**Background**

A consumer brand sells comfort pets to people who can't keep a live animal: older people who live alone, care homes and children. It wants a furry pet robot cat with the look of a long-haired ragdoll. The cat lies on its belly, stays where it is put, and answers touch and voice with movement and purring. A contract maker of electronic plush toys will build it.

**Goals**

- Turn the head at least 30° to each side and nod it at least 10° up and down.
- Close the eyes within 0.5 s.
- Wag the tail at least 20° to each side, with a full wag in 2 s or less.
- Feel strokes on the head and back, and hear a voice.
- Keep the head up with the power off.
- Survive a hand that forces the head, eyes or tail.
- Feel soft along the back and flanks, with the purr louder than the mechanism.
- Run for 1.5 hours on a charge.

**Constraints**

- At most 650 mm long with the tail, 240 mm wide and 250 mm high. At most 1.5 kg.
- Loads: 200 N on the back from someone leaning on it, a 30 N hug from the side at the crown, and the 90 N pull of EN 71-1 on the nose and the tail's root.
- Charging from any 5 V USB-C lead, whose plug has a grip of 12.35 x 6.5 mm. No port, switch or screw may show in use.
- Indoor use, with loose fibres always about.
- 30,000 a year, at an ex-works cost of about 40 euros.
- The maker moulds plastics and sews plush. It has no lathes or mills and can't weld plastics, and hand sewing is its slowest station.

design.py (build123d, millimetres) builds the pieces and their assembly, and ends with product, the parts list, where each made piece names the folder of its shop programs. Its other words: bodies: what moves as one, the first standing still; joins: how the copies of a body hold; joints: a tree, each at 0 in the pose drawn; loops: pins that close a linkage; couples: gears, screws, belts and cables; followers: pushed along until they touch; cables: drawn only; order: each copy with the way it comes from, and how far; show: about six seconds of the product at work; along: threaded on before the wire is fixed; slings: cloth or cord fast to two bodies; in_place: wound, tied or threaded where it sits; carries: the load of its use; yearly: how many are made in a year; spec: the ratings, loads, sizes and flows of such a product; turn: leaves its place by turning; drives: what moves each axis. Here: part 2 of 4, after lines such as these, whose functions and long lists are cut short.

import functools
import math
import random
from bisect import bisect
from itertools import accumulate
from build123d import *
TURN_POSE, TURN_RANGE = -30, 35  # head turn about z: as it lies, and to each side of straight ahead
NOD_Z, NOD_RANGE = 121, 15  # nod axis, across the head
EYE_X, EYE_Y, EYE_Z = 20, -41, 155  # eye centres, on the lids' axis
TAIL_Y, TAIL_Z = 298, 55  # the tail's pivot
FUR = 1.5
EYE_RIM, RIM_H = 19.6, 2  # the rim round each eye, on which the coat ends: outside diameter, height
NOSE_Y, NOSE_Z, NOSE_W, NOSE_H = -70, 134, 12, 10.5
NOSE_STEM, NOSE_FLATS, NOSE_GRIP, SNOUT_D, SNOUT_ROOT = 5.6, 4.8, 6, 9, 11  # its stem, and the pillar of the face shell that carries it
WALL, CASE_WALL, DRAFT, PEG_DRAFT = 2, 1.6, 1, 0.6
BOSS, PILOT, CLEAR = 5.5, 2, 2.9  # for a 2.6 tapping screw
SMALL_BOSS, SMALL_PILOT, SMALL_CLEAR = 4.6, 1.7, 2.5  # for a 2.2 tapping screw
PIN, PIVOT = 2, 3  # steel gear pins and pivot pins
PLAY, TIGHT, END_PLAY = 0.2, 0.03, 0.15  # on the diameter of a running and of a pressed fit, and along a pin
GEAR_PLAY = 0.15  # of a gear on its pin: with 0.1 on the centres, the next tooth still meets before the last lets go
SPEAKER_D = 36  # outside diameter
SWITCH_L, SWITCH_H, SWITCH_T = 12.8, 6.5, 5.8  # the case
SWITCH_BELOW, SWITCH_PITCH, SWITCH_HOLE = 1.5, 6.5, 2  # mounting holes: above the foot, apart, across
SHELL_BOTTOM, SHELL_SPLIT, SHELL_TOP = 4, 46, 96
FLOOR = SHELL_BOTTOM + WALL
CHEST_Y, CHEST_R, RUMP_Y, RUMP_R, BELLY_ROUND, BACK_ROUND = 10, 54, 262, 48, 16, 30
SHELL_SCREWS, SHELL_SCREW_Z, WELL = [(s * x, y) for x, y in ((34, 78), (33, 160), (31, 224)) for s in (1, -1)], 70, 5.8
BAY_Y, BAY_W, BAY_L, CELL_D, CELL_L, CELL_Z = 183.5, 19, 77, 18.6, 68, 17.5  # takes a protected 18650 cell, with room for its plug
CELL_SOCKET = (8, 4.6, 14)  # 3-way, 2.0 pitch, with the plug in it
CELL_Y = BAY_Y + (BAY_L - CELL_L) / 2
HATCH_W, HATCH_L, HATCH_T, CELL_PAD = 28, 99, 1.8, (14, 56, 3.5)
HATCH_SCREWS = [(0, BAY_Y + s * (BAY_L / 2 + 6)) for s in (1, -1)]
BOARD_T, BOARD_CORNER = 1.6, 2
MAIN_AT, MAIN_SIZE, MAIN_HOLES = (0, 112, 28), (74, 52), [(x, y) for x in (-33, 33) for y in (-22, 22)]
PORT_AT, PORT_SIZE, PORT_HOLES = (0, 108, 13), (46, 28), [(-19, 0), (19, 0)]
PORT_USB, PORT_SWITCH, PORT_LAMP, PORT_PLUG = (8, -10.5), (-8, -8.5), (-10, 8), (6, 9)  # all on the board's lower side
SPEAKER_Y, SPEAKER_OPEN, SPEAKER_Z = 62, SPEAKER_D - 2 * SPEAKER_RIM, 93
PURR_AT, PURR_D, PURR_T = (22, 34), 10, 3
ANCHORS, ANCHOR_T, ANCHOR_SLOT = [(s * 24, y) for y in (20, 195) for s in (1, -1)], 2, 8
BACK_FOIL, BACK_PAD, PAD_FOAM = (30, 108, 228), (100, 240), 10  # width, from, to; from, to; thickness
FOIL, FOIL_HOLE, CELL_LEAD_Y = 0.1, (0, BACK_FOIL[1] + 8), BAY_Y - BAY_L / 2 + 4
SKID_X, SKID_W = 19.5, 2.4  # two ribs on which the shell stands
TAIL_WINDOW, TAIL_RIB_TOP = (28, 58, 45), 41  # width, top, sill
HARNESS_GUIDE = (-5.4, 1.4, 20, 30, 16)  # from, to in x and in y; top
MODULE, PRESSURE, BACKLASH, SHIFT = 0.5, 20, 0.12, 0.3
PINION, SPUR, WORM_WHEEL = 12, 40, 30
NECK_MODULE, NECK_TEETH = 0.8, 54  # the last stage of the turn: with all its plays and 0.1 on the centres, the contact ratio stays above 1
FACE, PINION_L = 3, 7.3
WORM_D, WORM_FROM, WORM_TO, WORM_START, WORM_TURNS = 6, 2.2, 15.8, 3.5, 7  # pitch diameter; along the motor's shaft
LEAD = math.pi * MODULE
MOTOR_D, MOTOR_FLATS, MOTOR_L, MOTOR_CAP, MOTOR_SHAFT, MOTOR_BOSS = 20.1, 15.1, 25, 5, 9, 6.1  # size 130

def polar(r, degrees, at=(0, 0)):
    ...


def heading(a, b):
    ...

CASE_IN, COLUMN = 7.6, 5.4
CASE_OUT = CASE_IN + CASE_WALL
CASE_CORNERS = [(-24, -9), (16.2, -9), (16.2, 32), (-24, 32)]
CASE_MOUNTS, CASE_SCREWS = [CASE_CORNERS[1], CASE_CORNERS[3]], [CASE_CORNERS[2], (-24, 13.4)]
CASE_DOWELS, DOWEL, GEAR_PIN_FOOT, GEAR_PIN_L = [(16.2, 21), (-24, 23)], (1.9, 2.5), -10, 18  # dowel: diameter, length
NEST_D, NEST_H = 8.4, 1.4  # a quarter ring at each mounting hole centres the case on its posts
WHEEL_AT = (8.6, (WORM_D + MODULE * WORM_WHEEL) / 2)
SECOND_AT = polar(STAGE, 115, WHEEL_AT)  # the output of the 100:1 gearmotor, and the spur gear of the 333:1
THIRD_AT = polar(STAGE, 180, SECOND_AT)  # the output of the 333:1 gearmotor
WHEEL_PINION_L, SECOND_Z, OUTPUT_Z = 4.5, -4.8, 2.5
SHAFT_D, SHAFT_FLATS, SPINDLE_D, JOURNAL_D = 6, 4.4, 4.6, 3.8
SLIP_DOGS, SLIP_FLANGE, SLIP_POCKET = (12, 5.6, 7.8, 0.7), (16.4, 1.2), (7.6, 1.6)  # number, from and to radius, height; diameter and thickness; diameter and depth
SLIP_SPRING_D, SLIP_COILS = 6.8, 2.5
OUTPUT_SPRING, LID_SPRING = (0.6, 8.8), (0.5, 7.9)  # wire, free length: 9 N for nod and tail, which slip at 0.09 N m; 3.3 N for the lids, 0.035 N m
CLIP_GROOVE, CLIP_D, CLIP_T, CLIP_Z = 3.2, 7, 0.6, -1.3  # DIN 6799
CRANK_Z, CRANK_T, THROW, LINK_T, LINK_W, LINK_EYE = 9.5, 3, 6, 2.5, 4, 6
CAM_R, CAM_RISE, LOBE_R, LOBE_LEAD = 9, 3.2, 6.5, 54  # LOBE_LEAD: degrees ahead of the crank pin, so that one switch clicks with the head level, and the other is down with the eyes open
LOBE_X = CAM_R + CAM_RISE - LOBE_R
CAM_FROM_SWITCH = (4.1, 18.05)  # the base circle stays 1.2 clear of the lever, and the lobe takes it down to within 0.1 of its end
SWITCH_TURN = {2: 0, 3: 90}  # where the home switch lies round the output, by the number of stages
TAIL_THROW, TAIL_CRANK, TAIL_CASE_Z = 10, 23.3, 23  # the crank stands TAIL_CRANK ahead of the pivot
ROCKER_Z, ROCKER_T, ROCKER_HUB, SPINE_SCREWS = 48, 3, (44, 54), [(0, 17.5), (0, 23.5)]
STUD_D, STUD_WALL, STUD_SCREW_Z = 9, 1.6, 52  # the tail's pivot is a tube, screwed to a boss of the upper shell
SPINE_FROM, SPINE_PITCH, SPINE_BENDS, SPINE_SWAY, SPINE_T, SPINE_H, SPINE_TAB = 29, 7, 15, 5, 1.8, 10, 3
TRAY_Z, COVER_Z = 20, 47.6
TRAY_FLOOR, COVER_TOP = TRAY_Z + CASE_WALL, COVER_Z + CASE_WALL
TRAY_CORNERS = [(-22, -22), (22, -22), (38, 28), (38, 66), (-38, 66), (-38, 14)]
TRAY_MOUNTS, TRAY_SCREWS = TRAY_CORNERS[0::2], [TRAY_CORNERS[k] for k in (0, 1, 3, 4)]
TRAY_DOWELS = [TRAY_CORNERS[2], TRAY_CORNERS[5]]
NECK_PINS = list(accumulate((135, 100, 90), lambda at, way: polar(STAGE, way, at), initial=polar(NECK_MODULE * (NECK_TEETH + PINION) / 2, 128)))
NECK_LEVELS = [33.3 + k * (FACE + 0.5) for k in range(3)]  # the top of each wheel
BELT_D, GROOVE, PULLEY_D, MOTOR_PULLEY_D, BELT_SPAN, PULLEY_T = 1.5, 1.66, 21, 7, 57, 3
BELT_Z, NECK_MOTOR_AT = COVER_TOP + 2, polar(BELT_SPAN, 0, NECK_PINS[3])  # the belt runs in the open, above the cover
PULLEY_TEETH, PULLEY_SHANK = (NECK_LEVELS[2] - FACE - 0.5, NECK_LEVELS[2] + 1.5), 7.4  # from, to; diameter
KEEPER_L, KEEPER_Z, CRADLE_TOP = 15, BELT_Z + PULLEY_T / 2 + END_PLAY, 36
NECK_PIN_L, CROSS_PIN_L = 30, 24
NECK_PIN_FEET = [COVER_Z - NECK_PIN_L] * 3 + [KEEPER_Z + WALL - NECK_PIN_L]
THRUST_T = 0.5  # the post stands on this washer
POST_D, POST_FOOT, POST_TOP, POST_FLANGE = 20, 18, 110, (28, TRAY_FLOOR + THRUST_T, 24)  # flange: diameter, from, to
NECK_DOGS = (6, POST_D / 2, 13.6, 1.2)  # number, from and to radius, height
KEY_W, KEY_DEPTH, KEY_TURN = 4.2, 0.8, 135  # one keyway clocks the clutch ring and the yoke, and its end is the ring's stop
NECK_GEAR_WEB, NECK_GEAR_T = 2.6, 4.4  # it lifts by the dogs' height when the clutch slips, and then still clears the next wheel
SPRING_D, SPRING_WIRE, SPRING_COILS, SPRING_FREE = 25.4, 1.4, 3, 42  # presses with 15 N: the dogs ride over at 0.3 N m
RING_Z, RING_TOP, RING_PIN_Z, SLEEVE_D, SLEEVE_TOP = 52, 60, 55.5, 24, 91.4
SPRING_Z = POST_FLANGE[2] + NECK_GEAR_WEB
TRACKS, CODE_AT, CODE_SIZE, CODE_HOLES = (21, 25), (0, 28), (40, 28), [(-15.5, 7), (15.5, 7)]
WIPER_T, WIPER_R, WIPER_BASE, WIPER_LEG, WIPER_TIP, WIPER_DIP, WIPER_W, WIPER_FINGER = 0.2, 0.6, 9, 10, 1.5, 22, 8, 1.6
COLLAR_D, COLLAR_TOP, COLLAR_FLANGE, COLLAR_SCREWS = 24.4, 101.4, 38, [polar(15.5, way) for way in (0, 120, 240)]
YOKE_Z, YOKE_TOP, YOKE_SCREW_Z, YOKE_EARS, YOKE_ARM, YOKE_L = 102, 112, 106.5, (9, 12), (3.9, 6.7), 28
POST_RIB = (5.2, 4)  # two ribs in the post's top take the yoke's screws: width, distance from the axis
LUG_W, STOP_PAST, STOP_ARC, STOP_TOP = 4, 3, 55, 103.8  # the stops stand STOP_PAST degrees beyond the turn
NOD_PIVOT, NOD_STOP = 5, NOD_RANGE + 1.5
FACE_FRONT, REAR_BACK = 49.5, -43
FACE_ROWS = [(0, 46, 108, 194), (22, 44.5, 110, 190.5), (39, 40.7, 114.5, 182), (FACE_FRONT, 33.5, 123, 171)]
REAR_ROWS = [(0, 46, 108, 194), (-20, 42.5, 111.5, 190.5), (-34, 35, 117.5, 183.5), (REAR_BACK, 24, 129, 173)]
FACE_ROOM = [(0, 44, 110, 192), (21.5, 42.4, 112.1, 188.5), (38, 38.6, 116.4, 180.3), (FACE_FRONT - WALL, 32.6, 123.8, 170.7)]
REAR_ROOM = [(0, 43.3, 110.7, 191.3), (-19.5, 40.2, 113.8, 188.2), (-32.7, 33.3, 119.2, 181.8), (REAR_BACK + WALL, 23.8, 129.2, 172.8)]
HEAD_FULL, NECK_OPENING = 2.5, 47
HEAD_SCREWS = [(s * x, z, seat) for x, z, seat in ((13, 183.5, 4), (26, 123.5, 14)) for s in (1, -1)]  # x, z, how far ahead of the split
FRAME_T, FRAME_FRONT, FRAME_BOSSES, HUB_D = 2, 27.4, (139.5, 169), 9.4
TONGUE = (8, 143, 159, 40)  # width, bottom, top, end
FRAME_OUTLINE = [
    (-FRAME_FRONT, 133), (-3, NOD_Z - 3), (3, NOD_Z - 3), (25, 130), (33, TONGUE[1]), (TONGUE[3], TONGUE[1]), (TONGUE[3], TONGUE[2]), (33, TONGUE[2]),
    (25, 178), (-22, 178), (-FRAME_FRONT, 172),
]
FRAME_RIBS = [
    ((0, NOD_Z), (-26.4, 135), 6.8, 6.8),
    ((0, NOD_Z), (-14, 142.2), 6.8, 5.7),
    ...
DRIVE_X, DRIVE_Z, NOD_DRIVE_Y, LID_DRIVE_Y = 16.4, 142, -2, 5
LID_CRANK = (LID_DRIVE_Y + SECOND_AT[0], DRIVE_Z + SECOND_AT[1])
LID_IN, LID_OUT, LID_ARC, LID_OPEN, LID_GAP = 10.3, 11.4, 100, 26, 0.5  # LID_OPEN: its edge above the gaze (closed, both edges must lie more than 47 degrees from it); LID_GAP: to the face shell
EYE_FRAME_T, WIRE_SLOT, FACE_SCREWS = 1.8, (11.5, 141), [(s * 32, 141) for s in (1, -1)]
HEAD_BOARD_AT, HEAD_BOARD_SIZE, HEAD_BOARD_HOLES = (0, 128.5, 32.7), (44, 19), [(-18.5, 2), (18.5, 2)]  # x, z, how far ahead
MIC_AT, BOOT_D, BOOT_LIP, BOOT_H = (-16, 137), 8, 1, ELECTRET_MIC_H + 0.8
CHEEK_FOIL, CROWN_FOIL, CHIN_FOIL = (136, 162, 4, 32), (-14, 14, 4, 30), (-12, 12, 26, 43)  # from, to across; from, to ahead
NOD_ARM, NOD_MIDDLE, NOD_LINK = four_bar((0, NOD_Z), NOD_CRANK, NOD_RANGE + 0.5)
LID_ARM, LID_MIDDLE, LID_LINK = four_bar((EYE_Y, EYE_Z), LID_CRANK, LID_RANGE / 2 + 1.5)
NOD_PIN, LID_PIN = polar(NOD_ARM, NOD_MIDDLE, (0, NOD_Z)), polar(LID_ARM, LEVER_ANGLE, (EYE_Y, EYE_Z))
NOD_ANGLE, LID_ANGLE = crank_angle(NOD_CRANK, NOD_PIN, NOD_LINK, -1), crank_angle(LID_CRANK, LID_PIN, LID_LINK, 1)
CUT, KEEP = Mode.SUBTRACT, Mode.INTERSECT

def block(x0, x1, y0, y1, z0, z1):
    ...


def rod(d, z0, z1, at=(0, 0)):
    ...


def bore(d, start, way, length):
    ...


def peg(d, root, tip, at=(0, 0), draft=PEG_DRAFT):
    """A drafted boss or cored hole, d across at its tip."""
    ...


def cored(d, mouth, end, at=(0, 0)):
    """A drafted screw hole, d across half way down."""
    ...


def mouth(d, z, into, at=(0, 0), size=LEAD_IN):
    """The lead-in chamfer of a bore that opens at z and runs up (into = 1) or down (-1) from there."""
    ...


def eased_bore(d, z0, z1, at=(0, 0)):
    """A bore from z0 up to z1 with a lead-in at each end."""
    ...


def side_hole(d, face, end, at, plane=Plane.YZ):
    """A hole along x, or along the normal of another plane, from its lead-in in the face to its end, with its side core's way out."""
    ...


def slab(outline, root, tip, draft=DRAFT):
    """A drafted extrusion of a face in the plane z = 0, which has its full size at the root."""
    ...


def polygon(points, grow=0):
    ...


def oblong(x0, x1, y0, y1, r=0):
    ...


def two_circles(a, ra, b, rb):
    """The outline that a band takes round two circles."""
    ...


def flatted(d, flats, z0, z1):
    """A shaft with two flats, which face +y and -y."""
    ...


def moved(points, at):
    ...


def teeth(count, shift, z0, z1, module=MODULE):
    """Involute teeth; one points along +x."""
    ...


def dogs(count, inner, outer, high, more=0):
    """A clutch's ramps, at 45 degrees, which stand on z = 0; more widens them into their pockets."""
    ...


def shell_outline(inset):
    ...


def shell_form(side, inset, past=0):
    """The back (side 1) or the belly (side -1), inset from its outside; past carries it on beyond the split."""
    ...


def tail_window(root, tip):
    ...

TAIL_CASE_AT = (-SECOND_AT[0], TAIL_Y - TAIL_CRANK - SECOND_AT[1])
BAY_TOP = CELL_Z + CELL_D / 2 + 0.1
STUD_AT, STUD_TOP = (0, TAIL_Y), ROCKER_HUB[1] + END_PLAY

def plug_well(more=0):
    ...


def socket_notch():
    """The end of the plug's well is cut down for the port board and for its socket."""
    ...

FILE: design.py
def belly_hollows():
    """What opens to the outside of the lower shell: screw wells, the cell bay and the windows."""
    (switch_x, switch_y), lamp = moved((PORT_SWITCH, PORT_LAMP), PORT_AT)
    socket_x, socket_y = ((size + PLAY) / 2 for size in CELL_SOCKET[:2])
    return [
        *(peg(WELL, SHELL_BOTTOM, SHELL_SCREW_Z - WALL, at) for at in SHELL_SCREWS),
        *(peg(WELL, SHELL_BOTTOM, TRAY_Z - WALL, at) for at in TRAY_MOUNTS),
        *(rod(CLEAR, SHELL_SCREW_Z - WALL, SHELL_SCREW_Z, at) for at in SHELL_SCREWS),
        *(rod(CLEAR, TRAY_Z - WALL, TRAY_Z, at) for at in TRAY_MOUNTS),
        peg(WELL - 0.3, SHELL_BOTTOM, STUD_SCREW_Z - WALL, STUD_AT),
        rod(CLEAR, STUD_SCREW_Z - WALL, STUD_SCREW_Z, STUD_AT),
        slab(oblong(-HATCH_W / 2 - 0.2, HATCH_W / 2 + 0.2, BAY_Y - HATCH_L / 2 - 0.2, BAY_Y + HATCH_L / 2 + 0.2, 4.2), SHELL_BOTTOM, SHELL_BOTTOM + HATCH_T, 0),
        slab(oblong(-BAY_W / 2 - 0.4, BAY_W / 2 + 0.4, CELL_Y - CELL_L / 2 - 0.6, CELL_Y + CELL_L / 2 + 0.6, 1), SHELL_BOTTOM, BAY_TOP),
        slab(oblong(-7.4, 7.4, BAY_Y - BAY_L / 2 - 0.4, BAY_Y, 1), SHELL_BOTTOM, BAY_TOP),  # room for the cell's plug
        block(-socket_x, socket_x, CELL_LEAD_Y - socket_y, CELL_LEAD_Y + socket_y, BAY_TOP, BAY_TOP + WALL),  # seats the cell's socket
        *(cored(PILOT, SHELL_BOTTOM + HATCH_T, FLOOR + 8, at) for at in HATCH_SCREWS),
        plug_well(),
        slab(oblong(switch_x - 5, switch_x + 5, switch_y - 2.8, switch_y + 2.8, 1), SHELL_BOTTOM, FLOOR, 0),
        rod(2.5, SHELL_BOTTOM, FLOOR, lamp),
        *(block(x - ANCHOR_T / 2 - 0.1, x + ANCHOR_T / 2 + 0.1, y - ANCHOR_SLOT / 2, y + ANCHOR_SLOT / 2, SHELL_BOTTOM, FLOOR) for x, y in ANCHORS),
    ]


def make_lower_shell():
    foot = SHELL_BOTTOM + 1
    posts = [(at, MAIN_AT[2]) for at in moved(MAIN_HOLES, MAIN_AT)] + [(at, PORT_AT[2]) for at in moved(PORT_HOLES, PORT_AT)] + [(at, TAIL_CASE_Z) for at in moved(CASE_MOUNTS, TAIL_CASE_AT)]
    with BuildPart() as inside:
        add([peg(WELL + 3.4, foot, SHELL_SCREW_Z, at) for at in SHELL_SCREWS] + [peg(WELL + 3.4, foot, TRAY_Z, at) for at in TRAY_MOUNTS])
        add([peg(BOSS, foot, top, at) for at, top in posts])
        add([peg(STUD_D + 2, foot, ROCKER_HUB[0] - 0.2, STUD_AT), peg(STUD_D, ROCKER_HUB[0] - 0.2, STUD_TOP, STUD_AT)])  # the tail's pivot
        add([slab(rib, foot, TAIL_RIB_TOP, PEG_DRAFT) for rib in (oblong(-13, 13, TAIL_Y - 1, TAIL_Y + 1), oblong(-1, 1, TAIL_Y, TAIL_Y + 20))])  # and its ribs
        left, right, *run, top = HARNESS_GUIDE  # the neck's harness is fixed between these with hot-melt
        add([slab(oblong(x, x + CASE_WALL, *run), foot, top, PEG_DRAFT) for x in (left - CASE_WALL, right)])
        add(slab(oblong(-HATCH_W / 2 - WALL, HATCH_W / 2 + WALL, BAY_Y - HATCH_L / 2 - WALL, BAY_Y + HATCH_L / 2 + WALL, 6), foot, FLOOR + HATCH_T))
        add(slab(oblong(-BAY_W / 2 - 2.6, BAY_W / 2 + 2.6, BAY_Y - BAY_L / 2 - 2.6, BAY_Y + BAY_L / 2 + 2.6, 4), foot, BAY_TOP + WALL))
        add([peg(BOSS + 1.5, foot, FLOOR + 8, at) for at in HATCH_SCREWS])
        add([rod(PURR_D + 3, foot, FLOOR + 2.5, PURR_AT), plug_well(WALL)])
        add(shell_form(-1, 0.5, 30), mode=KEEP)
    with BuildPart() as shell:
        add([shell_form(-1, 0), slab(shell_outline(1.1), SHELL_SPLIT, SHELL_SPLIT + 2)])  # with the lip
        add([slab(oblong(s * SKID_X - SKID_W / 2, s * SKID_X + SKID_W / 2, CHEST_Y - 30, RUMP_Y + 22, 1), SHELL_BOTTOM, FUR) for s in (1, -1)])
        add([shell_form(-1, WALL, 2), tail_window(SHELL_SPLIT + 3, TAIL_WINDOW[2])], mode=CUT)
        add(inside.part)
        add([*belly_hollows(), *socket_notch()], mode=CUT)
        add([cored(PILOT, top, max(top - 12, FLOOR), at) for at, top in posts], mode=CUT)
        add([peg(BOSS + 0.1, STUD_TOP, STUD_SCREW_Z, STUD_AT, 10), rod(PURR_D + 0.2, FLOOR, FLOOR + 3, PURR_AT)], mode=CUT)
        add(block(PURR_AT[0] - 1.5, PURR_AT[0] + 1.5, PURR_AT[1], PURR_AT[1] + 8, FLOOR, FLOOR + 3), mode=CUT)  # lets the purr motor's leads out
    return shell.part


def back_holes():
    """The holes through the upper shell: neck, collar screws, speaker grille and the electrode's lead."""
    grille = [(4.5 * (a + b / 2), 3.9 * b) for a in range(-3, 4) for b in range(-3, 4) if abs(a + b) < 4]
    return [
        rod(COLLAR_D + PLAY, SHELL_TOP - WALL, SHELL_TOP),
        *(cored(PILOT, SHELL_TOP - 7.5, SHELL_TOP, at) for at in COLLAR_SCREWS),
        *(rod(2.8, SHELL_TOP - WALL, SHELL_TOP, at) for at in [*moved(grille, (0, SPEAKER_Y)), FOIL_HOLE]),
    ]


def make_upper_shell():
    roof, speaker = SHELL_TOP - 1, (0, SPEAKER_Y)
    with BuildPart() as inside:
        add([peg(BOSS, roof, SHELL_SCREW_Z, at) for at in SHELL_SCREWS] + [peg(BOSS, roof, SHELL_TOP - 7.5, at) for at in COLLAR_SCREWS])
        add([peg(SPEAKER_D + 3, roof, SPEAKER_Z - 2, speaker), peg(BOSS, roof, STUD_SCREW_Z, STUD_AT)])
        add([slab(rib, roof, STUD_TOP + END_PLAY, PEG_DRAFT) for rib in (oblong(-8, 8, TAIL_Y - 1, TAIL_Y + 1), oblong(-1, 1, TAIL_Y - 8, TAIL_Y))])  # these keep the rocker down
        add(slab(oblong(-1, 1, TAIL_Y, TAIL_Y + 20), roof, TAIL_WINDOW[1] + 1, PEG_DRAFT))
        add([rod(SPEAKER_D + 0.3, SPEAKER_Z - 2, SPEAKER_Z, speaker), rod(SPEAKER_OPEN, SPEAKER_Z, SHELL_TOP, speaker)], mode=CUT)
        add(shell_form(1, 0.5), mode=KEEP)
    with BuildPart() as shell:
        add(shell_form(1, 0))
        add([shell_form(1, WALL), slab(shell_outline(0.9), SHELL_SPLIT, SHELL_SPLIT + 2.2), tail_window(SHELL_SPLIT, TAIL_WINDOW[1])], mode=CUT)
        add(inside.part)
        add([*back_holes(), *(cored(PILOT, SHELL_SCREW_Z, SHELL_SCREW_Z + 16, at) for at in SHELL_SCREWS), cored(PILOT, STUD_SCREW_Z, STUD_SCREW_Z + 16, STUD_AT)], mode=CUT)
    return shell.part


def make_cell_cover():
    with BuildPart() as cover:
        with BuildSketch():
            RectangleRounded(HATCH_W, HATCH_L, 4)
            with Locations(*moved(HATCH_SCREWS, (0, -BAY_Y))):
                Circle(CLEAR / 2, mode=CUT)
        extrude(amount=HATCH_T)
        chamfer(cover.faces().sort_by(Axis.Z)[-1].outer_wire().edges(), 0.4)
    return cover.part


def make_cell_pad():
    with BuildPart() as pad:  # squeezed by a third under the cell
        with BuildSketch():
            RectangleRounded(*CELL_PAD[:2], 3)
        extrude(amount=CELL_PAD[2])
    return pad.part


def back_pad_form():
    return shell_form(1, -PAD_FOAM) & slab(oblong(-70, 70, *BACK_PAD), SHELL_TOP - 16, SHELL_TOP + 20, 3)


def make_back_pad():
    with BuildPart() as pad:
        add(back_pad_form())
        add(shell_form(1, 0), mode=CUT)
    return pad.part


def make_coat_anchor():
    """A bar that is sewn to the belly, with two sprung legs that snap into a slot of the shell; a firm pull lets them go."""
    half, under = ANCHOR_SLOT / 2 - 0.1, FUR - SHELL_BOTTOM
    leg = [(11, under), (11, 0), (half, 0), (half, WALL + 0.1), (half + 0.5, WALL + 0.4), (half + 0.5, WALL + 0.9), (half - 0.5, 7), (half - 1.3, 7), (half - 0.9, -1)]
    with BuildPart() as anchor:
        with BuildSketch():
            Polygon(*leg, *[(-x, y) for x, y in leg[::-1]], align=None)
        extrude(amount=ANCHOR_T)
    return anchor.part


def bare_board(size, holes, hole_d):
    with BuildPart() as board:
        with BuildSketch():
            RectangleRounded(*size, BOARD_CORNER)
            with Locations(*holes):
                Circle(hole_d / 2, mode=CUT)
        extrude(amount=BOARD_T)
    return board.part


def make_main_board():
    return bare_board(MAIN_SIZE, MAIN_HOLES, CLEAR)


def make_port_board():
    return bare_board(PORT_SIZE, PORT_HOLES, CLEAR)


def make_head_board():
    return bare_board(HEAD_BOARD_SIZE, HEAD_BOARD_HOLES, SMALL_CLEAR)


def make_code_board():
    return bare_board(CODE_SIZE, CODE_HOLES, SMALL_CLEAR)


# ======== Gears
def cluster(pinion_module):
    with BuildPart() as gear:
        add([teeth(SPUR, -SHIFT, 0, FACE), teeth(PINION, SHIFT, FACE, FACE + PINION_L, pinion_module)])
        add(eased_bore(PIN + GEAR_PLAY, 0, FACE + PINION_L), mode=CUT)
    return gear.part


def make_spur_gear():
    return cluster(MODULE)


def make_neck_pinion():
    return cluster(NECK_MODULE)


def make_worm_wheel():
    with BuildPart() as gear:
        add([teeth(WORM_WHEEL, 0, -FACE / 2, FACE / 2), teeth(PINION, SHIFT, FACE / 2, FACE / 2 + WHEEL_PINION_L)])
        add(eased_bore(PIN + GEAR_PLAY, -FACE / 2, FACE / 2 + WHEEL_PINION_L), mode=CUT)
    return gear.part


FLANGE_Z, SLIP_SEAT = OUTPUT_Z + FACE, OUTPUT_Z + SLIP_POCKET[1]
SLIP_FITTED = SLIP_SEAT - CLIP_Z - CLIP_T


def slip_dogs(more=0):
    return [Pos(0, 0, FLANGE_Z) * Rot(180, 0, 0) * dog for dog in dogs(*SLIP_DOGS, more)]


def output_gear_mouths():
    return [*slip_dogs(0.02), mouth(SPINDLE_D + 0.1, FLANGE_Z, -1, size=0.3)]


def make_output_gear():
    with BuildPart() as gear:
        add(teeth(SPUR, -SHIFT, OUTPUT_Z, FLANGE_Z))
        add([rod(SPINDLE_D + 0.1, OUTPUT_Z, FLANGE_Z), rod(SLIP_POCKET[0], OUTPUT_Z, SLIP_SEAT), *output_gear_mouths()], mode=CUT)
    return gear.part


def spindle_core():
    return cored(PIN - 0.3, -CASE_OUT, CLIP_Z - 1.2)


def make_output_shaft():
    shoulder, top, end = END_PLAY - CASE_IN, FLANGE_Z + SLIP_FLANGE[1], CRANK_Z + CRANK_T
    with BuildPart() as shaft:
        add([rod(JOURNAL_D, -CASE_OUT, shoulder), Solid.make_cone(SPINDLE_D / 2 - 0.1, SPINDLE_D / 2, OUTPUT_Z - shoulder, Plane.XY.offset(shoulder))])
        add([rod(SPINDLE_D, OUTPUT_Z, FLANGE_Z), rod(SLIP_FLANGE[0], FLANGE_Z, top), rod(SHAFT_D, top, end), *slip_dogs()])
        chamfer([face.outer_wire().edge() for face in shaft.faces().sort_by(Axis.Z)[:: len(shaft.faces()) - 1]], 0.3)
        add([block(-SHAFT_D, SHAFT_D, *sorted((s * SHAFT_FLATS / 2, s * SHAFT_D)), CRANK_Z, end) for s in (1, -1)], mode=CUT)
        add([rod(CLIP_D, CLIP_Z, CLIP_Z + CLIP_T + 0.05) - rod(CLIP_GROOVE, CLIP_Z, 0), spindle_core(), cored(PIN, end, FLANGE_Z - 2)], mode=CUT)
    return shaft.part


def coil(outer, wire, length):
    with BuildPart() as spring:
        add(rod(outer, 0, length))
        add(rod(outer - 2 * wire, 0, length), mode=CUT)
    return spring.part


def make_output_spring():
    return coil(SLIP_SPRING_D, OUTPUT_SPRING[0], SLIP_FITTED)


def make_lid_spring():
    return coil(SLIP_SPRING_D, LID_SPRING[0], SLIP_FITTED)


def worm_bores():
    """The seat, which ends where the motor's shaft does, and the core beyond it."""
    return side_hole(PIN - TIGHT, WORM_FROM, MOTOR_SHAFT, (0, 0)), Plane.YZ * peg(1.3, WORM_TO + 20, MOTOR_SHAFT)


def make_worm():
    """One start, right-handed, along x. A turn of its groove starts on the +y side."""
    slope, pitch = math.tan(math.radians(PRESSURE)), WORM_D / 2
    half = lambda r: LEAD / 4 + BACKLASH / 4 + (r - pitch) * slope
    radii = (pitch - 1.25 * MODULE, pitch + MODULE + 0.1)
    section = Face(Wire.make_polygon([(r, 0, s * half(r)) for r, s in zip(radii + radii[::-1], (-1, -1, 1, 1))]))
    turn = Solid.sweep(section, Wire([Edge.make_helix(LEAD, LEAD, pitch)]), is_frenet=True)
    with BuildPart() as worm:
        add(Plane.YZ * Rot(0, 0, 90) * rod(WORM_D + 2 * MODULE, WORM_FROM, WORM_TO))
        for k in range(WORM_TURNS):
            add(Plane.YZ * Pos(0, 0, WORM_START + k * LEAD) * turn, mode=CUT)
        add(list(worm_bores()), mode=CUT)
    return worm.part


def pulley(d):
    """A pulley for the round belt, d across at the cord's middle, which lies on z = 0."""
    with BuildPart() as wheel:
        with BuildSketch(Plane.XZ):
            Rectangle(d / 2 + 0.6, PULLEY_T, align=(Align.MIN, Align.CENTER))
            with Locations((d / 2 + 0.08, 0)):
                Circle(GROOVE / 2, mode=CUT)
                Rectangle(2, GROOVE, align=(Align.MIN, Align.CENTER), mode=CUT)
        revolve(axis=Axis.Z)
    return wheel.part


def make_pulley_pinion():
    """Its pinion reaches down through the neck's cover."""
    bottom, top = (z - BELT_Z for z in PULLEY_TEETH)
    with BuildPart() as wheel:
        add([pulley(PULLEY_D), peg(PULLEY_SHANK, -PULLEY_T / 2, top), teeth(PINION, SHIFT, bottom, top)])
        add([*eased_bore(PIN + GEAR_PLAY, bottom, PULLEY_T / 2)], mode=CUT)
    return wheel.part


def motor_pulley_bore():
    """Blind: the pulley is pressed on until the shaft's end meets the floor."""
    return [rod(PIN - TIGHT, -PULLEY_T / 2, COVER_Z + MOTOR_SHAFT - BELT_Z), mouth(PIN - TIGHT, -PULLEY_T / 2, 1)]


def make_motor_pulley():
    with BuildPart() as wheel:
        add([pulley(MOTOR_PULLEY_D), peg(4.8, PULLEY_T / 2, COVER_Z + MOTOR_SHAFT - BELT_Z + 1.4)])
        add(motor_pulley_bore(), mode=CUT)
    return wheel.part


# ======== Worm gearmotors
def case_room(corners, columns, root, tip):
    """The room in a gear case, between its screw columns."""
    return slab(polygon(corners, 1.2), root, tip).cut(*(peg(COLUMN, tip, root, at) for at in columns))


def train(stages):
    """The output's place, and each pin's place with the bottom and top of its gear."""
    low, high = FACE / 2 + WHEEL_PINION_L, FACE / 2
    if stages == 2:
        return SECOND_AT, [(WHEEL_AT, -high, low)]
    return THIRD_AT, [(WHEEL_AT, -low, high), (SECOND_AT, SECOND_Z, SECOND_Z + FACE + PINION_L)]


def terminal_window(side):
    return slab(oblong(CASE_CORNERS[0][0] - 4, CASE_CORNERS[0][0], -8, 8), 0, side * 3.3, 3)


def output_bore(stages, side):
    at = train(stages)[0]
    d, seat = (SHAFT_D + GEAR_PLAY, FLANGE_Z + SLIP_FLANGE[1] + END_PLAY) if side > 0 else (JOURNAL_D + GEAR_PLAY, -CASE_IN)
    return [rod(d, seat, side * CASE_OUT, at), mouth(d, seat, side, at, 0.3 if side > 0 else 0.15)]


def switch_place(stages):
    """The home switch stands on the case's cover, with its lever toward the cam."""
    return Pos(*train(stages)[0], CASE_OUT) * Rot(0, 0, SWITCH_TURN[stages]) * Pos(-CAM_FROM_SWITCH[0], -CAM_FROM_SWITCH[1])


def dowel_holes():
    return [solid for at in CASE_DOWELS for solid in (peg(DOWEL[0] + 0.05, 0, CASE_IN, at), mouth(DOWEL[0] + 0.2, 0, 1, at, 0.3))]


def case_screw_holes(side):
    return [cored(PILOT if side > 0 and at in CASE_SCREWS else CLEAR, 0, side * CASE_OUT, at) for at in CASE_MOUNTS + CASE_SCREWS]


def case_half(stages, side):
    """The base (side -1) or the cover (side 1) of a gearmotor with so many stages."""
    output, pins = train(stages)
    floor, outside, rear = side * CASE_IN, side * CASE_OUT, CASE_CORNERS[0][0]
    with BuildPart() as nests:
        add([peg(NEST_D, outside, outside + side * NEST_H, at) for at in CASE_MOUNTS])
        add([peg(BOSS + 0.1, outside + side * NEST_H, outside, at, 15) for at in CASE_MOUNTS], mode=CUT)
        add(slab(polygon(CASE_CORNERS), outside, outside + side * NEST_H), mode=KEEP)
    with BuildPart() as half:
        add(slab(polygon(CASE_CORNERS, 1.2 + CASE_WALL), 0, outside))
        add(case_room(CASE_CORNERS, CASE_MOUNTS + CASE_SCREWS, 0, floor), mode=CUT)
        add([nests.part, *(peg(4.2, floor, 0, at) for at in CASE_DOWELS)])
        add([slab(oblong(0.05, 1.5, -11, 6), floor, 0, PEG_DRAFT), slab(oblong(rear - 2, -12, MOTOR_D / 2 + 0.05, 11.5), floor, 0, PEG_DRAFT)])  # the motor's cradle
        add([bore(MOTOR_BOSS + 0.1, (-1, 0, 0), (1, 0, 0), 3), terminal_window(side)], mode=CUT)
        for at, bottom, top in pins:
            end, d = (top if side > 0 else bottom) + side * END_PLAY, PIN + (0.06 if side > 0 else -TIGHT)
            add([peg(4.2, floor, end, at), *([] if side > 0 else [peg(4.6, outside, GEAR_PIN_FOOT - 1.2, at)])])
            add([rod(d, end, GEAR_PIN_FOOT + (GEAR_PIN_L + 0.2) * (side > 0), at), mouth(d, end, side, at)], mode=CUT)
        if side > 0:
            add(rod(SHAFT_D + 3.2, FLANGE_Z + SLIP_FLANGE[1] + END_PLAY, floor, output))
            add([switch_place(stages) * peg(SWITCH_HOLE - 0.14, 0, SWITCH_T - 0.8, (s * SWITCH_PITCH / 2, 0)) for s in (1, -1)])
            add(dowel_holes(), mode=CUT)
        else:
            add([peg(DOWEL[0], 0, DOWEL[1], at, 3) for at in CASE_DOWELS])
            add([cored(PILOT, outside, -CASE_WALL, at) for at in CASE_DOWELS], mode=CUT)
        add([*output_bore(stages, side), *case_screw_holes(side)], mode=CUT)
    return half.part


def make_crank_case_base():
    return case_half(2, -1)


def make_crank_case_cover():
    return case_half(2, 1)


def make_nod_case_base():
    return case_half(3, -1)


def make_nod_case_cover():
    return case_half(3, 1)


def crank_mouth():
    return mouth(SHAFT_D, 0, 1, size=0.3) & flatted(SHAFT_D + 1, SHAFT_FLATS + 0.4, 0, 1)


def crank(lobe, throw, step, pin_l):
    """A disc with a lobe that works the home switch, and a pin, which may stand on a step."""
    with BuildPart() as disc:
        with BuildSketch():
            Circle(CAM_R)
            with Locations(polar(LOBE_X, lobe)):
                Circle(LOBE_R)
        extrude(amount=CRANK_T)
        add([rod(PIVOT, CRANK_T, CRANK_T + step + pin_l, (throw, 0)), *([peg(4, CRANK_T, CRANK_T + step, (throw, 0))] if step else [])])
        chamfer(disc.faces().sort_by(Axis.Z)[-1].edges(), 0.5)
        add([flatted(SHAFT_D - TIGHT, SHAFT_FLATS - TIGHT, 0, CRANK_T), crank_mouth()], mode=CUT)
    return disc.part


def make_cam_crank():
    return crank(LOBE_LEAD, THROW, 0, LINK_T + 0.2)


def make_tail_crank():
    return crank(0, TAIL_THROW, ROCKER_Z - 0.4 - TAIL_CASE_Z - CASE_OUT - CRANK_Z - CRANK_T, ROCKER_T + 0.9)


def link_mouths(length):
    return [mouth(PIVOT + PLAY, 0, 1, (x, 0)) for x in (0, length)]


def link(length):
    with BuildPart() as bar:
        with BuildSketch():
            Rectangle(length, LINK_W, align=(Align.MIN, Align.CENTER))
            with Locations((0, 0), (length, 0)):
                Circle(LINK_EYE / 2)
        extrude(amount=LINK_T)
        add([solid for x in (0, length) for solid in eased_bore(PIVOT + PLAY, 0, LINK_T, (x, 0))], mode=CUT)
    return bar.part


def make_nod_link():
    return link(NOD_LINK)


def make_lid_link():
    return link(LID_LINK)


# ======== Tail
def rocker_bore():
    return [peg(STUD_D + PLAY, *ROCKER_HUB), mouth(STUD_D + PLAY + 0.2, ROCKER_HUB[0], 1, size=0.3)]


def make_tail_rocker():
    near, far, top, hub = TAIL_CRANK - TAIL_THROW - 0.3, TAIL_CRANK + TAIL_THROW + 0.3, ROCKER_Z + ROCKER_T, STUD_D + PLAY + 2 * STUD_WALL
    with BuildPart() as rocker:
        with BuildSketch(Plane.XY.offset(ROCKER_Z)):
            add([two_circles((0, 0), hub / 2 + 0.6, (0, -far), 4), two_circles((0, 0), hub / 2 + 0.6, SPINE_SCREWS[1], 4)])
            with Locations((0, -TAIL_CRANK)):
                SlotCenterToCenter(far - near, PIVOT + PLAY, rotation=90, mode=CUT)
        extrude(amount=ROCKER_T)
        add([peg(hub, ROCKER_Z, ROCKER_HUB[0]), peg(hub, top, ROCKER_HUB[1]), slab(two_circles((0, 0), 4, SPINE_SCREWS[1], 3.8), ROCKER_Z, ROCKER_Z - 2.5)])  # hub and keel
        add([*rocker_bore(), *(cored(SMALL_PILOT, top, ROCKER_Z - 2.5, at) for at in SPINE_SCREWS)], mode=CUT)
    return rocker.part


def make_tail_spine():
    """A zigzag that bends sideways when a hand holds the tail."""
    path = [(0, SPINE_FROM - 1), *((SPINE_SWAY * (-1) ** k, SPINE_FROM + SPINE_PITCH * (k + 0.5)) for k in range(SPINE_BENDS)), (0, SPINE_FROM + SPINE_PITCH * SPINE_BENDS)]
    with BuildPart() as spine:
        with BuildSketch() as zigzag:
            with BuildLine():
                offset(FilletPolyline(*path, radius=2, mode=Mode.PRIVATE), SPINE_T / 2 + 0.1)
            make_face()
        add(slab(zigzag.face(), 0, SPINE_H, PEG_DRAFT))
        add(slab(oblong(-4.6, 4.6, SPINE_SCREWS[0][1] - 3.5, SPINE_FROM + 0.5, 2), 0, SPINE_TAB, 0))
        add(slab(oblong(-4.5, 4.5, SPINE_SCREWS[0][1], SPINE_FROM + 0.4, 1.9), SPINE_TAB, SPINE_H, PEG_DRAFT))  # walls make the tab a channel
        add(slab(oblong(-2.8, 2.8, SPINE_SCREWS[0][1] - 2, SPINE_FROM - 1.6), SPINE_H, SPINE_TAB, PEG_DRAFT), mode=CUT)
        add([rod(SMALL_CLEAR, 0, SPINE_TAB, at) for at in SPINE_SCREWS], mode=CUT)
    return spine.part


# ======== Neck
def post_d(z):
    return POST_D + 2 * (SHELL_TOP - z) * math.tan(math.radians(PEG_DRAFT))


def motor_outline(more):
    return Pos(*NECK_MOTOR_AT) * Rot(0, 0, 90) * flatted(MOTOR_D + 2 * more, MOTOR_FLATS + 2 * more, 0, 1).faces().sort_by(Axis.Z)[0]


def tray_mouth():
    return mouth(POST_D + 1 + PLAY, TRAY_FLOOR, -1)

def make_neck_tray():
    (x, y), seat = NECK_MOTOR_AT, COVER_Z - MOTOR_L
    flat, rim, wall_x, wall_y = MOTOR_FLATS / 2, MOTOR_D / 2, *(v + 2 for v in TRAY_CORNERS[3])
    ribs = [(x - flat - 2, x - flat, y - 5, y + 5), (x - 4, x + 4, y - rim - 2, y - rim), (x - 1, x + 1, y + rim, wall_y), *((x + flat, wall_x, y + s * 4 - 1, y + s * 4 + 1) for s in (1, -1))]
    bosses = [top - FACE - PINION_L - END_PLAY for top in NECK_LEVELS] + [PULLEY_TEETH[0] - END_PLAY]
    with BuildPart() as cradle:  # the motor stands in it, shaft up, and the cover shuts it in
        add([slab(oblong(*rib), TRAY_FLOOR, CRADLE_TOP, PEG_DRAFT) for rib in ribs])
        add(slab(motor_outline(0.8), CRADLE_TOP, CRADLE_TOP - 1.6, 25), mode=CUT)
        add(slab(oblong(x - flat - 1, wall_x, y - 4.5, y + 4.5), TRAY_FLOOR, seat))
    with BuildPart() as tray:
        add(slab(polygon(TRAY_CORNERS, 1.2 + CASE_WALL), COVER_Z, TRAY_Z, PEG_DRAFT))
        add(case_room(TRAY_CORNERS, TRAY_CORNERS, COVER_Z, TRAY_FLOOR), mode=CUT)
        add([cradle.part, peg(POST_D + 5, TRAY_Z, POST_FOOT)])
        for at, top, foot in zip(NECK_PINS, bosses, NECK_PIN_FEET):
            add([peg(4.2, TRAY_FLOOR, top, at), *([peg(4.6, TRAY_Z, foot - 1.2, at)] if foot < TRAY_Z else [])])
            add([rod(PIN - TIGHT, foot, top, at), mouth(PIN - TIGHT, top, -1, at)], mode=CUT)
        add([rod(POST_D + 1 + PLAY, POST_FOOT, TRAY_FLOOR), tray_mouth(), slab(oblong(x - 3.2, x + 3.2, y - 8.2, y + 8.2, 1), TRAY_Z, seat, 0)], mode=CUT)
        add([cored(PILOT, start, end, at) for start, end in ((TRAY_Z, TRAY_Z + 13), (COVER_Z, COVER_Z - 13)) for at in TRAY_CORNERS], mode=CUT)
        add([mouth(PILOT + 0.1, COVER_Z, -1, at) for at in TRAY_DOWELS], mode=CUT)
    return tray.part


KEEPER_SCREW = polar(KEEPER_L, 0, NECK_PINS[3])


def cover_mouth():
    return mouth(MOTOR_BOSS + 0.1, COVER_Z, 1, NECK_MOTOR_AT)


def make_neck_cover():
    code_screws = moved(CODE_HOLES, CODE_AT)
    with BuildPart() as cover:
        add(slab(polygon(TRAY_CORNERS, 1.2 + CASE_WALL), COVER_Z, COVER_TOP, 0))
        add([peg(4.2, COVER_Z, top + END_PLAY, at) for at, top in zip(NECK_PINS, NECK_LEVELS)] + [peg(PILOT - 0.15, COVER_Z, COVER_Z - 4, at, 1.5) for at in TRAY_DOWELS])
        add([peg(BOSS, COVER_Z, end, KEEPER_SCREW) for end in (KEEPER_Z, COVER_Z - 2)] + [peg(SMALL_BOSS, COVER_Z, COVER_Z - 4, at) for at in code_screws])
        for at, top in zip(NECK_PINS, NECK_LEVELS):
            add([peg(PIN + 0.06, top, COVER_Z + 0.1, at), mouth(PIN + 0.3, top + END_PLAY, 1, at)], mode=CUT)
        add([rod(SPRING_D + 1.6, COVER_Z, COVER_TOP), rod(MOTOR_BOSS + 0.1, COVER_Z, COVER_TOP, NECK_MOTOR_AT), cover_mouth(), rod(PULLEY_SHANK + 1, COVER_Z, COVER_TOP, NECK_PINS[3])], mode=CUT)
        add([rod(CLEAR, COVER_Z, COVER_TOP, at) for at in TRAY_SCREWS] + [cored(PILOT, KEEPER_Z, COVER_Z - 2, KEEPER_SCREW)], mode=CUT)
        add([cored(SMALL_PILOT, COVER_Z - 4, COVER_TOP, at) for at in code_screws], mode=CUT)
    return cover.part


def keeper_seat():
    return peg(PIN + 0.06, 0, WALL + END_PLAY).fuse(mouth(PIN + 0.1, 0, 1))


def make_pulley_keeper():
    """Caps the pulley's pin. It stands inside the belt's loop, so the belt goes on and off past it."""
    with BuildPart() as keeper:
        add([slab(two_circles((0, 0), 2.8, (KEEPER_L, 0), 3.2), 0, WALL, 0), peg(SMALL_BOSS, WALL, WALL + 1.4)])
        add([keeper_seat(), rod(CLEAR, 0, WALL, (KEEPER_L, 0))], mode=CUT)
    return keeper.part


def key(play, bottom, top):
    """The post's keyway, or with play a key that lies in it."""
    bar = slab(oblong(5, POST_D, play - KEY_W / 2, KEY_W / 2 - play), POST_TOP, RING_Z, PEG_DRAFT) & block(0, POST_D, -KEY_W, KEY_W, bottom, top)
    return Rot(0, 0, KEY_TURN) * bar.cut(peg(post_d(POST_TOP) - 2 * KEY_DEPTH + 2 * play, RING_Z, POST_TOP))


def post_room():
    ribs = [slab(oblong(-POST_RIB[0] / 2, POST_RIB[0] / 2, *sorted((s * POST_RIB[1], s * POST_D))), POST_TOP, YOKE_SCREW_Z - 3.2) for s in (1, -1)]
    return peg(post_d(POST_TOP) - 2 * WALL, POST_FOOT, POST_TOP).cut(*ribs)


def post_pin_holes():
    return [side_hole(PIN + 0.05, s * post_d(RING_PIN_Z) / 2, s * 5, (0, RING_PIN_Z)) for s in (1, -1)]


def post_screw_holes():
    return [side_hole(PILOT, s * POST_D / 2, s * 2, (0, YOKE_SCREW_Z), Plane.XZ) for s in (1, -1)]


def make_neck_post():
    with BuildPart() as post:
        add([peg(post_d(POST_TOP), POST_FLANGE[2], POST_TOP), rod(*POST_FLANGE), peg(POST_D + 0.95, POST_FLANGE[1], POST_FOOT)])
        chamfer(post.faces().sort_by(Axis.Z)[-1].edges() + post.faces().sort_by(Axis.Z)[0].edges(), 0.5)
        add([Pos(0, 0, POST_FLANGE[2]) * dog for dog in dogs(*NECK_DOGS)])
        add([post_room(), key(0, RING_Z, POST_TOP), *post_pin_holes(), *post_screw_holes()], mode=CUT)
    return post.part


def neck_gear_mouths():
    return [*dogs(*NECK_DOGS, 0.03), mouth(post_d(POST_FLANGE[2]) + GEAR_PLAY, 0, 1)]


def make_neck_gear():
    with BuildPart() as gear:
        add(teeth(NECK_TEETH, -SHIFT, 0, NECK_GEAR_T, NECK_MODULE))
        add([rod(36, NECK_GEAR_WEB, NECK_GEAR_T), rod(post_d(POST_FLANGE[2]) + GEAR_PLAY, 0, NECK_GEAR_T), *neck_gear_mouths()], mode=CUT)
    return gear.part


def make_clutch_spring():
    return coil(SPRING_D, SPRING_WIRE, RING_Z - SPRING_Z)


def wiper_profile():
    """The wiper's middle line from its root: the ends of the base, of the first bend, of the leg, of the second bend and of the tip."""
    r, points = WIPER_R + WIPER_T / 2, [(0, WIPER_T / 2), (WIPER_BASE, WIPER_T / 2)]
    points.append(polar(r, 90 - WIPER_DIP, polar(r, -90, points[-1])))
    points.append(polar(WIPER_LEG, -WIPER_DIP, points[-1]))
    points.append(polar(r, WIPER_DIP - 90, polar(r, 90 - WIPER_DIP, points[-1])))
    return [*points, polar(WIPER_TIP, WIPER_DIP, points[-1])]


WIPER_TOUCH = polar(WIPER_R + WIPER_T, -90, polar(WIPER_R + WIPER_T / 2, 90 - WIPER_DIP, wiper_profile()[3]))  # where its fingers bear
WIPER_HOLE, WIPER_FORK = 3.5, 7.5  # from its root
WIPER_AT = (-WIPER_TOUCH[0], sum(TRACKS) / 2, COVER_TOP + BOARD_T - WIPER_TOUCH[1])
WIPER_SCREW = (WIPER_AT[0] + WIPER_HOLE, WIPER_AT[1])


def make_wiper():
    p, r, finger = wiper_profile(), WIPER_R + WIPER_T / 2, (TRACKS[1] - TRACKS[0]) / 2
    with BuildPart() as wiper:
        with BuildSketch(Plane.XZ):
            with BuildLine():
                for side in (1, -1):
                    q = [polar(side * WIPER_T / 2, 90 + slope, at) for at, slope in zip(p, (0, 0, -WIPER_DIP, -WIPER_DIP, WIPER_DIP, WIPER_DIP))]
                    Line(q[0], q[1])
                    RadiusArc(q[1], q[2], r + side * WIPER_T / 2)
                    Line(q[2], q[3])
                    RadiusArc(q[3], q[4], side * WIPER_T / 2 - r)
                    Line(q[4], q[5])
                for at, slope in ((p[0], 0), (p[5], WIPER_DIP)):
                    Line(polar(WIPER_T / 2, 90 + slope, at), polar(-WIPER_T / 2, 90 + slope, at))
            make_face()
        extrude(amount=WIPER_W / 2, both=True)
        edges = (-WIPER_W, -finger - WIPER_FINGER / 2, WIPER_FINGER / 2 - finger, finger - WIPER_FINGER / 2, finger + WIPER_FINGER / 2, WIPER_W)
        add([block(WIPER_FORK, 30, a, b, -10, 10) for a, b in zip(edges[0::2], edges[1::2])] + [rod(SMALL_CLEAR, -1, 1, (WIPER_HOLE, 0))], mode=CUT)
    return wiper.part


def ring_pin_holes():
    """For the cross pin, which stops on a step, and for a drift that drives it out."""
    return side_hole(PIN - TIGHT, -SPRING_D / 2 - 0.1, CROSS_PIN_L / 2, (0, RING_PIN_Z)), bore(PIN - 0.5, (CROSS_PIN_L / 2, 0, RING_PIN_Z), (1, 0, 0), 30)


def ring_room():
    return peg(post_d(SLEEVE_TOP) + PLAY, RING_Z, SLEEVE_TOP).fuse(mouth(post_d(RING_Z) + PLAY, RING_Z, 1)).cut(key(0.05, RING_Z, SLEEVE_TOP))


def make_clutch_ring():
    """Seats the clutch spring, and carries the wiper on an arm. Its sleeve bears under the collar when the cat is lifted by its head."""
    x, y, z = WIPER_AT
    with BuildPart() as ring:
        add([peg(SPRING_D + 0.2, RING_TOP, RING_Z), peg(SLEEVE_D, RING_TOP, SLEEVE_TOP), slab(two_circles((0, 0), 9, WIPER_SCREW, 6), RING_TOP, RING_TOP - WALL, 0)])
        add([peg(BOSS, RING_TOP, z + WIPER_T, WIPER_SCREW), slab(oblong(x - 1.6, x - 0.05, y - 2.5, y + 2.5), RING_TOP, z - 0.4, PEG_DRAFT)])  # the wiper's seat, and a rib that squares it
        add([ring_room(), *ring_pin_holes(), cored(SMALL_PILOT, z, RING_TOP, WIPER_SCREW)], mode=CUT)
    return ring.part


def collar_room():
    return peg(post_d(COLLAR_TOP) + PLAY, SHELL_TOP - 4, COLLAR_TOP).fuse(mouth(post_d(SHELL_TOP - 4) + PLAY, SHELL_TOP - 4, 1, size=0.6))


def make_collar():
    """The neck's plain bearing, with the two stops of the turn. The yoke comes down on its top when someone leans on the head."""
    flange = SHELL_TOP + WALL
    with BuildPart() as collar:
        add([rod(COLLAR_FLANGE, SHELL_TOP, flange), peg(COLLAR_D - 0.1, SHELL_TOP, SHELL_TOP - 4), peg(COLLAR_D, flange, COLLAR_TOP)])
        for side in (1, -1):
            with BuildSketch(mode=Mode.PRIVATE) as stop:
                Circle(17.6)
                Circle(14, mode=CUT)
                add(polygon([(0, side * LUG_W / 2), (30, side * LUG_W / 2), polar(30, side * STOP_ARC)][::side]), mode=KEEP)
            add(Rot(0, 0, side * (TURN_RANGE + STOP_PAST)) * slab(stop.sketch.face(), flange, STOP_TOP))
        add([collar_room(), *(rod(CLEAR, SHELL_TOP, flange, at) for at in COLLAR_SCREWS)], mode=CUT)
    return collar.part


THRUST_D, THRUST_BORE = POST_FLANGE[0], POST_D + 1.5


def make_thrust_washer():
    with BuildPart() as washer:
        with BuildSketch():
            Circle(THRUST_D / 2)
            Circle(THRUST_BORE / 2, mode=CUT)
        extrude(amount=THRUST_T)
    return washer.part


def yoke_plate(x0, x1):
    """The drafted plate from which an ear or the arm of the yoke is cut."""
    return slab(oblong(x0, x1, -NOD_PIN[0] - 6, NOD_PIN[0] + 6), YOKE_TOP, NOD_PIN[1] + 6, PEG_DRAFT)


def across(face):
    """A face drawn in y and z, carried right across the yoke."""
    return Plane.YZ * slab(face, -COLLAR_D, COLLAR_D, 0)


ARM_END, ARM_ROOT = 3.6, (8.5, 5.4)  # radius at the link pin; y and radius at the root
NOD_PIN_L, LINK_PIN_L = 2 * YOKE_EARS[1], 5


def nod_pin_holes():
    return [side_hole(NOD_PIVOT + 0.1, s * (YOKE_EARS[1] - 0.1), s * YOKE_EARS[0], (0, NOD_Z)) for s in (1, -1)]


def link_pin_hole():
    return side_hole(PIVOT - TIGHT, YOKE_ARM[1] - 0.2, YOKE_ARM[0], NOD_PIN)


def yoke_screw_holes():
    return [Plane.XZ * rod(CLEAR, s * 5, s * 40, (0, YOKE_SCREW_Z)) for s in (1, -1)]


def yoke_socket():
    return peg(post_d(POST_TOP) + PLAY, YOKE_Z, POST_TOP).fuse(mouth(post_d(YOKE_Z) + PLAY, YOKE_Z, 1, size=0.6)).cut(key(0.05, YOKE_Z + 1, POST_TOP))


def make_yoke():
    """Its ears stand wide apart, under the gearmotors, whose cases come down on the ears' shoulders at each end of the nod."""
    half, seat = YOKE_L / 2, DRIVE_Z + CASE_CORNERS[0][1] - 1.1 - CASE_WALL - NOD_Z
    shoulder = lambda y: (y, NOD_Z + seat / math.cos(math.radians(NOD_STOP)) - abs(y) * math.tan(math.radians(NOD_STOP)))
    ear = across(polygon([(-half, YOKE_TOP), (half, YOKE_TOP), *map(shoulder, (half - 0.3, half - 4, 4 - half, 0.3 - half))]))
    arm = across(two_circles((ARM_ROOT[0], YOKE_TOP), ARM_ROOT[1], NOD_PIN, ARM_END))
    with BuildPart() as yoke:
        add([peg(COLLAR_D - 0.3, YOKE_TOP, YOKE_Z), slab(oblong(-COLLAR_D / 2, COLLAR_D / 2, -half, half), YOKE_TOP, POST_TOP, 0)])
        add([slab(oblong(inner, 17, -LUG_W / 2, LUG_W / 2), YOKE_TOP, foot, PEG_DRAFT) for inner, foot in ((11, YOKE_Z + 0.3), (14, COLLAR_TOP))])  # the stop lug
        add(slab(oblong(-3.2, 3.2, -COLLAR_D / 2 - 0.05, COLLAR_D / 2 + 0.05), POST_TOP, YOKE_Z + 0.8, PEG_DRAFT))  # the screws' seats
        add([yoke_plate(*sorted(s * x for x in YOKE_EARS)) & ear for s in (1, -1)] + [yoke_plate(*YOKE_ARM) & arm])
        add([yoke_socket(), slab(oblong(-5.8, 5.8, -7, 0.5, 1), POST_TOP, YOKE_TOP, 0)], mode=CUT)  # the slot passes the harness's plug
        add([*nod_pin_holes(), link_pin_hole(), *yoke_screw_holes()], mode=CUT)
    return yoke.part


# ======== Head. The frame is drawn in y and z; the shells and the eye frame in x and z, with their own z pointing ahead.
def drive_spot(side, at):
    """Where a point of the nod (side 1) or lid (side -1) gearmotor lies on the frame."""
    return (NOD_DRIVE_Y if side > 0 else LID_DRIVE_Y) - side * at[0], DRIVE_Z + at[1]


def frame_holes():
    return [Plane.YZ * peg(PILOT - 0.1, -FRAME_FRONT - 20, 8 - FRAME_FRONT, (z, 0)) for z in FRAME_BOSSES]


def rib(a, b, high):
    """A rib on the head frame, from its middle plane."""
    return Pos(*a) * Rot(0, 0, heading(a, b)) * slab(oblong(-FRAME_T / 2, math.dist(a, b) + FRAME_T / 2, -FRAME_T / 2, FRAME_T / 2, 0.9), 0, high, PEG_DRAFT)


def hub_bore(side, end):
    """Half of the nod pin's seat: straight at the end, and drafted to a waist, in which the knurl bites."""
    d, at, waist = NOD_PIVOT, (0, NOD_Z), 5.6
    return [Solid.make_cone(d / 2 - 0.05, d / 2, waist, Plane((*at, 0), z_dir=(0, 0, side))), rod(d, side * waist, side * end, at), mouth(d, side * end, -side, at)]


def make_head_frame():
    half, seat, pivot, hub = FRAME_T / 2, DRIVE_X - CASE_OUT, (0, NOD_Z), YOKE_EARS[0] - 0.05
    with BuildPart() as frame:
        with BuildSketch():
            Polygon(*FRAME_OUTLINE, align=None)
        extrude(amount=half, both=True)
        add([bore(BOSS, (-FRAME_FRONT, z, 0), (1, 0, 0), 8.5) for z in FRAME_BOSSES])
        for side in (1, -1):
            posts = [drive_spot(side, at) for at in CASE_MOUNTS]
            add([peg(HUB_D, 0, side * hub, pivot), *(peg(BOSS, 0, side * seat, at) for at in posts)])
            for a, b, *heights in FRAME_RIBS:
                if heights[side < 0]:
                    add(rib(a, b, side * heights[side < 0]))
            add([rib((33, z), (TONGUE[3] - half, z), side * TONGUE[0] / 2) for z in (TONGUE[1] + half, TONGUE[2] - half)])
            add([cored(PILOT, side * seat, -side * half, at) for at in posts], mode=CUT)
        add([*hub_bore(1, hub), *hub_bore(-1, hub), *frame_holes()], mode=CUT)
        add(rod(PIVOT + PLAY, -half, half, polar(THROW, LID_ANGLE, LID_CRANK)), mode=CUT)  # a setting pin holds the lid link's eye here while the crank goes in
    return frame.part


def head_section(ahead, half, bottom, top):
    """A full oval, in four arcs that meet on its diagonals."""
    power = lambda v: math.copysign(abs(v) ** (2 / HEAD_FULL), v)
    at = lambda angle: Vector(half * power(polar(1, angle)[0]), (top + bottom) / 2 + (top - bottom) / 2 * power(polar(1, angle)[1]), ahead)
    arcs = [[start + 30 * k for k in range(4)] for start in range(45, 360, 90)]
    return Wire([Edge.make_spline([at(a) for a in arc], [(at(a + 3) - at(a - 3)) * 5 for a in arc[::3]], parameters=[0, 1, 2, 3], scale=False) for arc in arcs])


def head_form(rows):
    return Solid.make_loft([head_section(*row) for row in rows])


def head_lip(inset, high, lean=0.05):
    _, half, bottom, top = FACE_ROWS[0]
    return Solid.make_loft([head_section(ahead, half - more, bottom + more, top - more) for ahead, more in ((0, inset), (high, inset + lean))])


def neck_opening():
    return bore(NECK_OPENING, (0, 100, 0), (0, 1, 0), 17)


def lead_notches():
    """Notches in the face shell's rim, for the leads of the cheek and crown electrodes."""
    middle = sum(CHEEK_FOIL[:2]) / 2
    return [bore(3, (-50, middle, 2), (1, 0, 0), 100), block(-50, 50, middle - 1.5, middle + 1.5, 0, 2), bore(3, (0, 188, 2), (0, 1, 0), 10), block(-1.5, 1.5, 188, 198, 0, 2)]


def face_windows():
    return [Solid.make_sphere(LID_OUT + LID_GAP, Plane((s * EYE_X, EYE_Z, -EYE_Y)), angle1=20) for s in (1, -1)]


SNOUT_TOP, NOSE_SEAT = -NOSE_Y - FUR, -NOSE_Y - NOSE_GRIP


def snout_well():
    return peg(WELL - 0.3, FACE_FRONT - WALL, NOSE_SEAT - WALL, (0, NOSE_Z)).fuse(rod(CLEAR, NOSE_SEAT - WALL, NOSE_SEAT, (0, NOSE_Z)))


def make_face_shell():
    """It is screwed to the eye frame, so that its windows stand true round the lids."""
    inner, eye_frame, nose = FACE_FRONT - WALL, FRAME_FRONT + EYE_FRAME_T, (0, NOSE_Z)
    window = 2 * math.sqrt((LID_OUT + LID_GAP) ** 2 - (FACE_FRONT + EYE_Y) ** 2)
    bosses = [*HEAD_SCREWS, *((x, z, eye_frame) for x, z in FACE_SCREWS)]
    with BuildPart() as inside:
        add([peg(BOSS, inner, seat, (x, z)) for x, z, seat in bosses])
        add([slab(oblong(*sorted((x + math.copysign(2, x), 1.5 * x)), z - 0.9, z + 0.9), inner, eye_frame + 2.5, PEG_DRAFT) for x, z in FACE_SCREWS])
        add(peg(BOOT_D + 2.4, inner + 1, inner - 3, MIC_AT))
        add(rod(BOOT_D, inner - 3, inner, MIC_AT), mode=CUT)
        add(head_form(FACE_ROWS), mode=KEEP)
    with BuildPart() as shell:
        add(head_form(FACE_ROWS))
        add([head_form(FACE_ROOM), head_lip(1.25, 2.2)], mode=CUT)
        add([inside.part, Solid.make_cone(SNOUT_ROOT / 2, SNOUT_D / 2, SNOUT_TOP - FACE_FRONT, Plane((*nose, FACE_FRONT)))])
        for side in (1, -1):  # the rims keep the coat's edge and its pile off the lids
            add(peg(EYE_RIM - 0.2, FACE_FRONT, FACE_FRONT + RIM_H, (side * EYE_X, EYE_Z), 3))
            add(peg(window - 0.1, FACE_FRONT + RIM_H, FACE_FRONT, (side * EYE_X, EYE_Z), 8), mode=CUT)
        add([snout_well(), Pos(*nose, -NOSE_Y) * nose_stem(0.1), mouth(NOSE_STEM, SNOUT_TOP, -1, nose), rod(1.5, inner, FACE_FRONT, MIC_AT)], mode=CUT)
        add([neck_opening(), *face_windows(), *lead_notches(), *(cored(PILOT, seat, min(seat + 16, inner - 4), (x, z)) for x, z, seat in bosses)], mode=CUT)
    return shell.part


def rear_hollows():
    return [solid for x, z, seat in HEAD_SCREWS for solid in (peg(WELL - 0.2, REAR_BACK, seat - WALL, (x, z)), rod(CLEAR, seat - WALL, seat, (x, z)))]


def make_rear_shell():
    with BuildPart() as inside:
        add([peg(WELL + 2.8, REAR_BACK + WALL, seat, (x, z)) for x, z, seat in HEAD_SCREWS])
        socket, rim = lambda more: oblong(-TONGUE[0] / 2 - more, TONGUE[0] / 2 + more, TONGUE[1] - more, TONGUE[2] + more), 5.5 - TONGUE[3]
        add(slab(socket(2), REAR_BACK + WALL, rim, PEG_DRAFT))
        add([slab(socket(0.15), rim, REAR_BACK + WALL, PEG_DRAFT), slab(socket(0.8), rim, rim - 1.2, 30)], mode=CUT)
        add(head_form(REAR_ROWS).fuse(block(-40, 40, 110, 192, -1, 20)), mode=KEEP)
    with BuildPart() as shell:
        add([head_form(REAR_ROWS), head_lip(1.43, 2)])
        add([head_form(REAR_ROOM), head_lip(2.7, 2, 0), *lead_notches()], mode=CUT)
        add(inside.part)
        add([neck_opening(), *rear_hollows()], mode=CUT)
    return shell.part
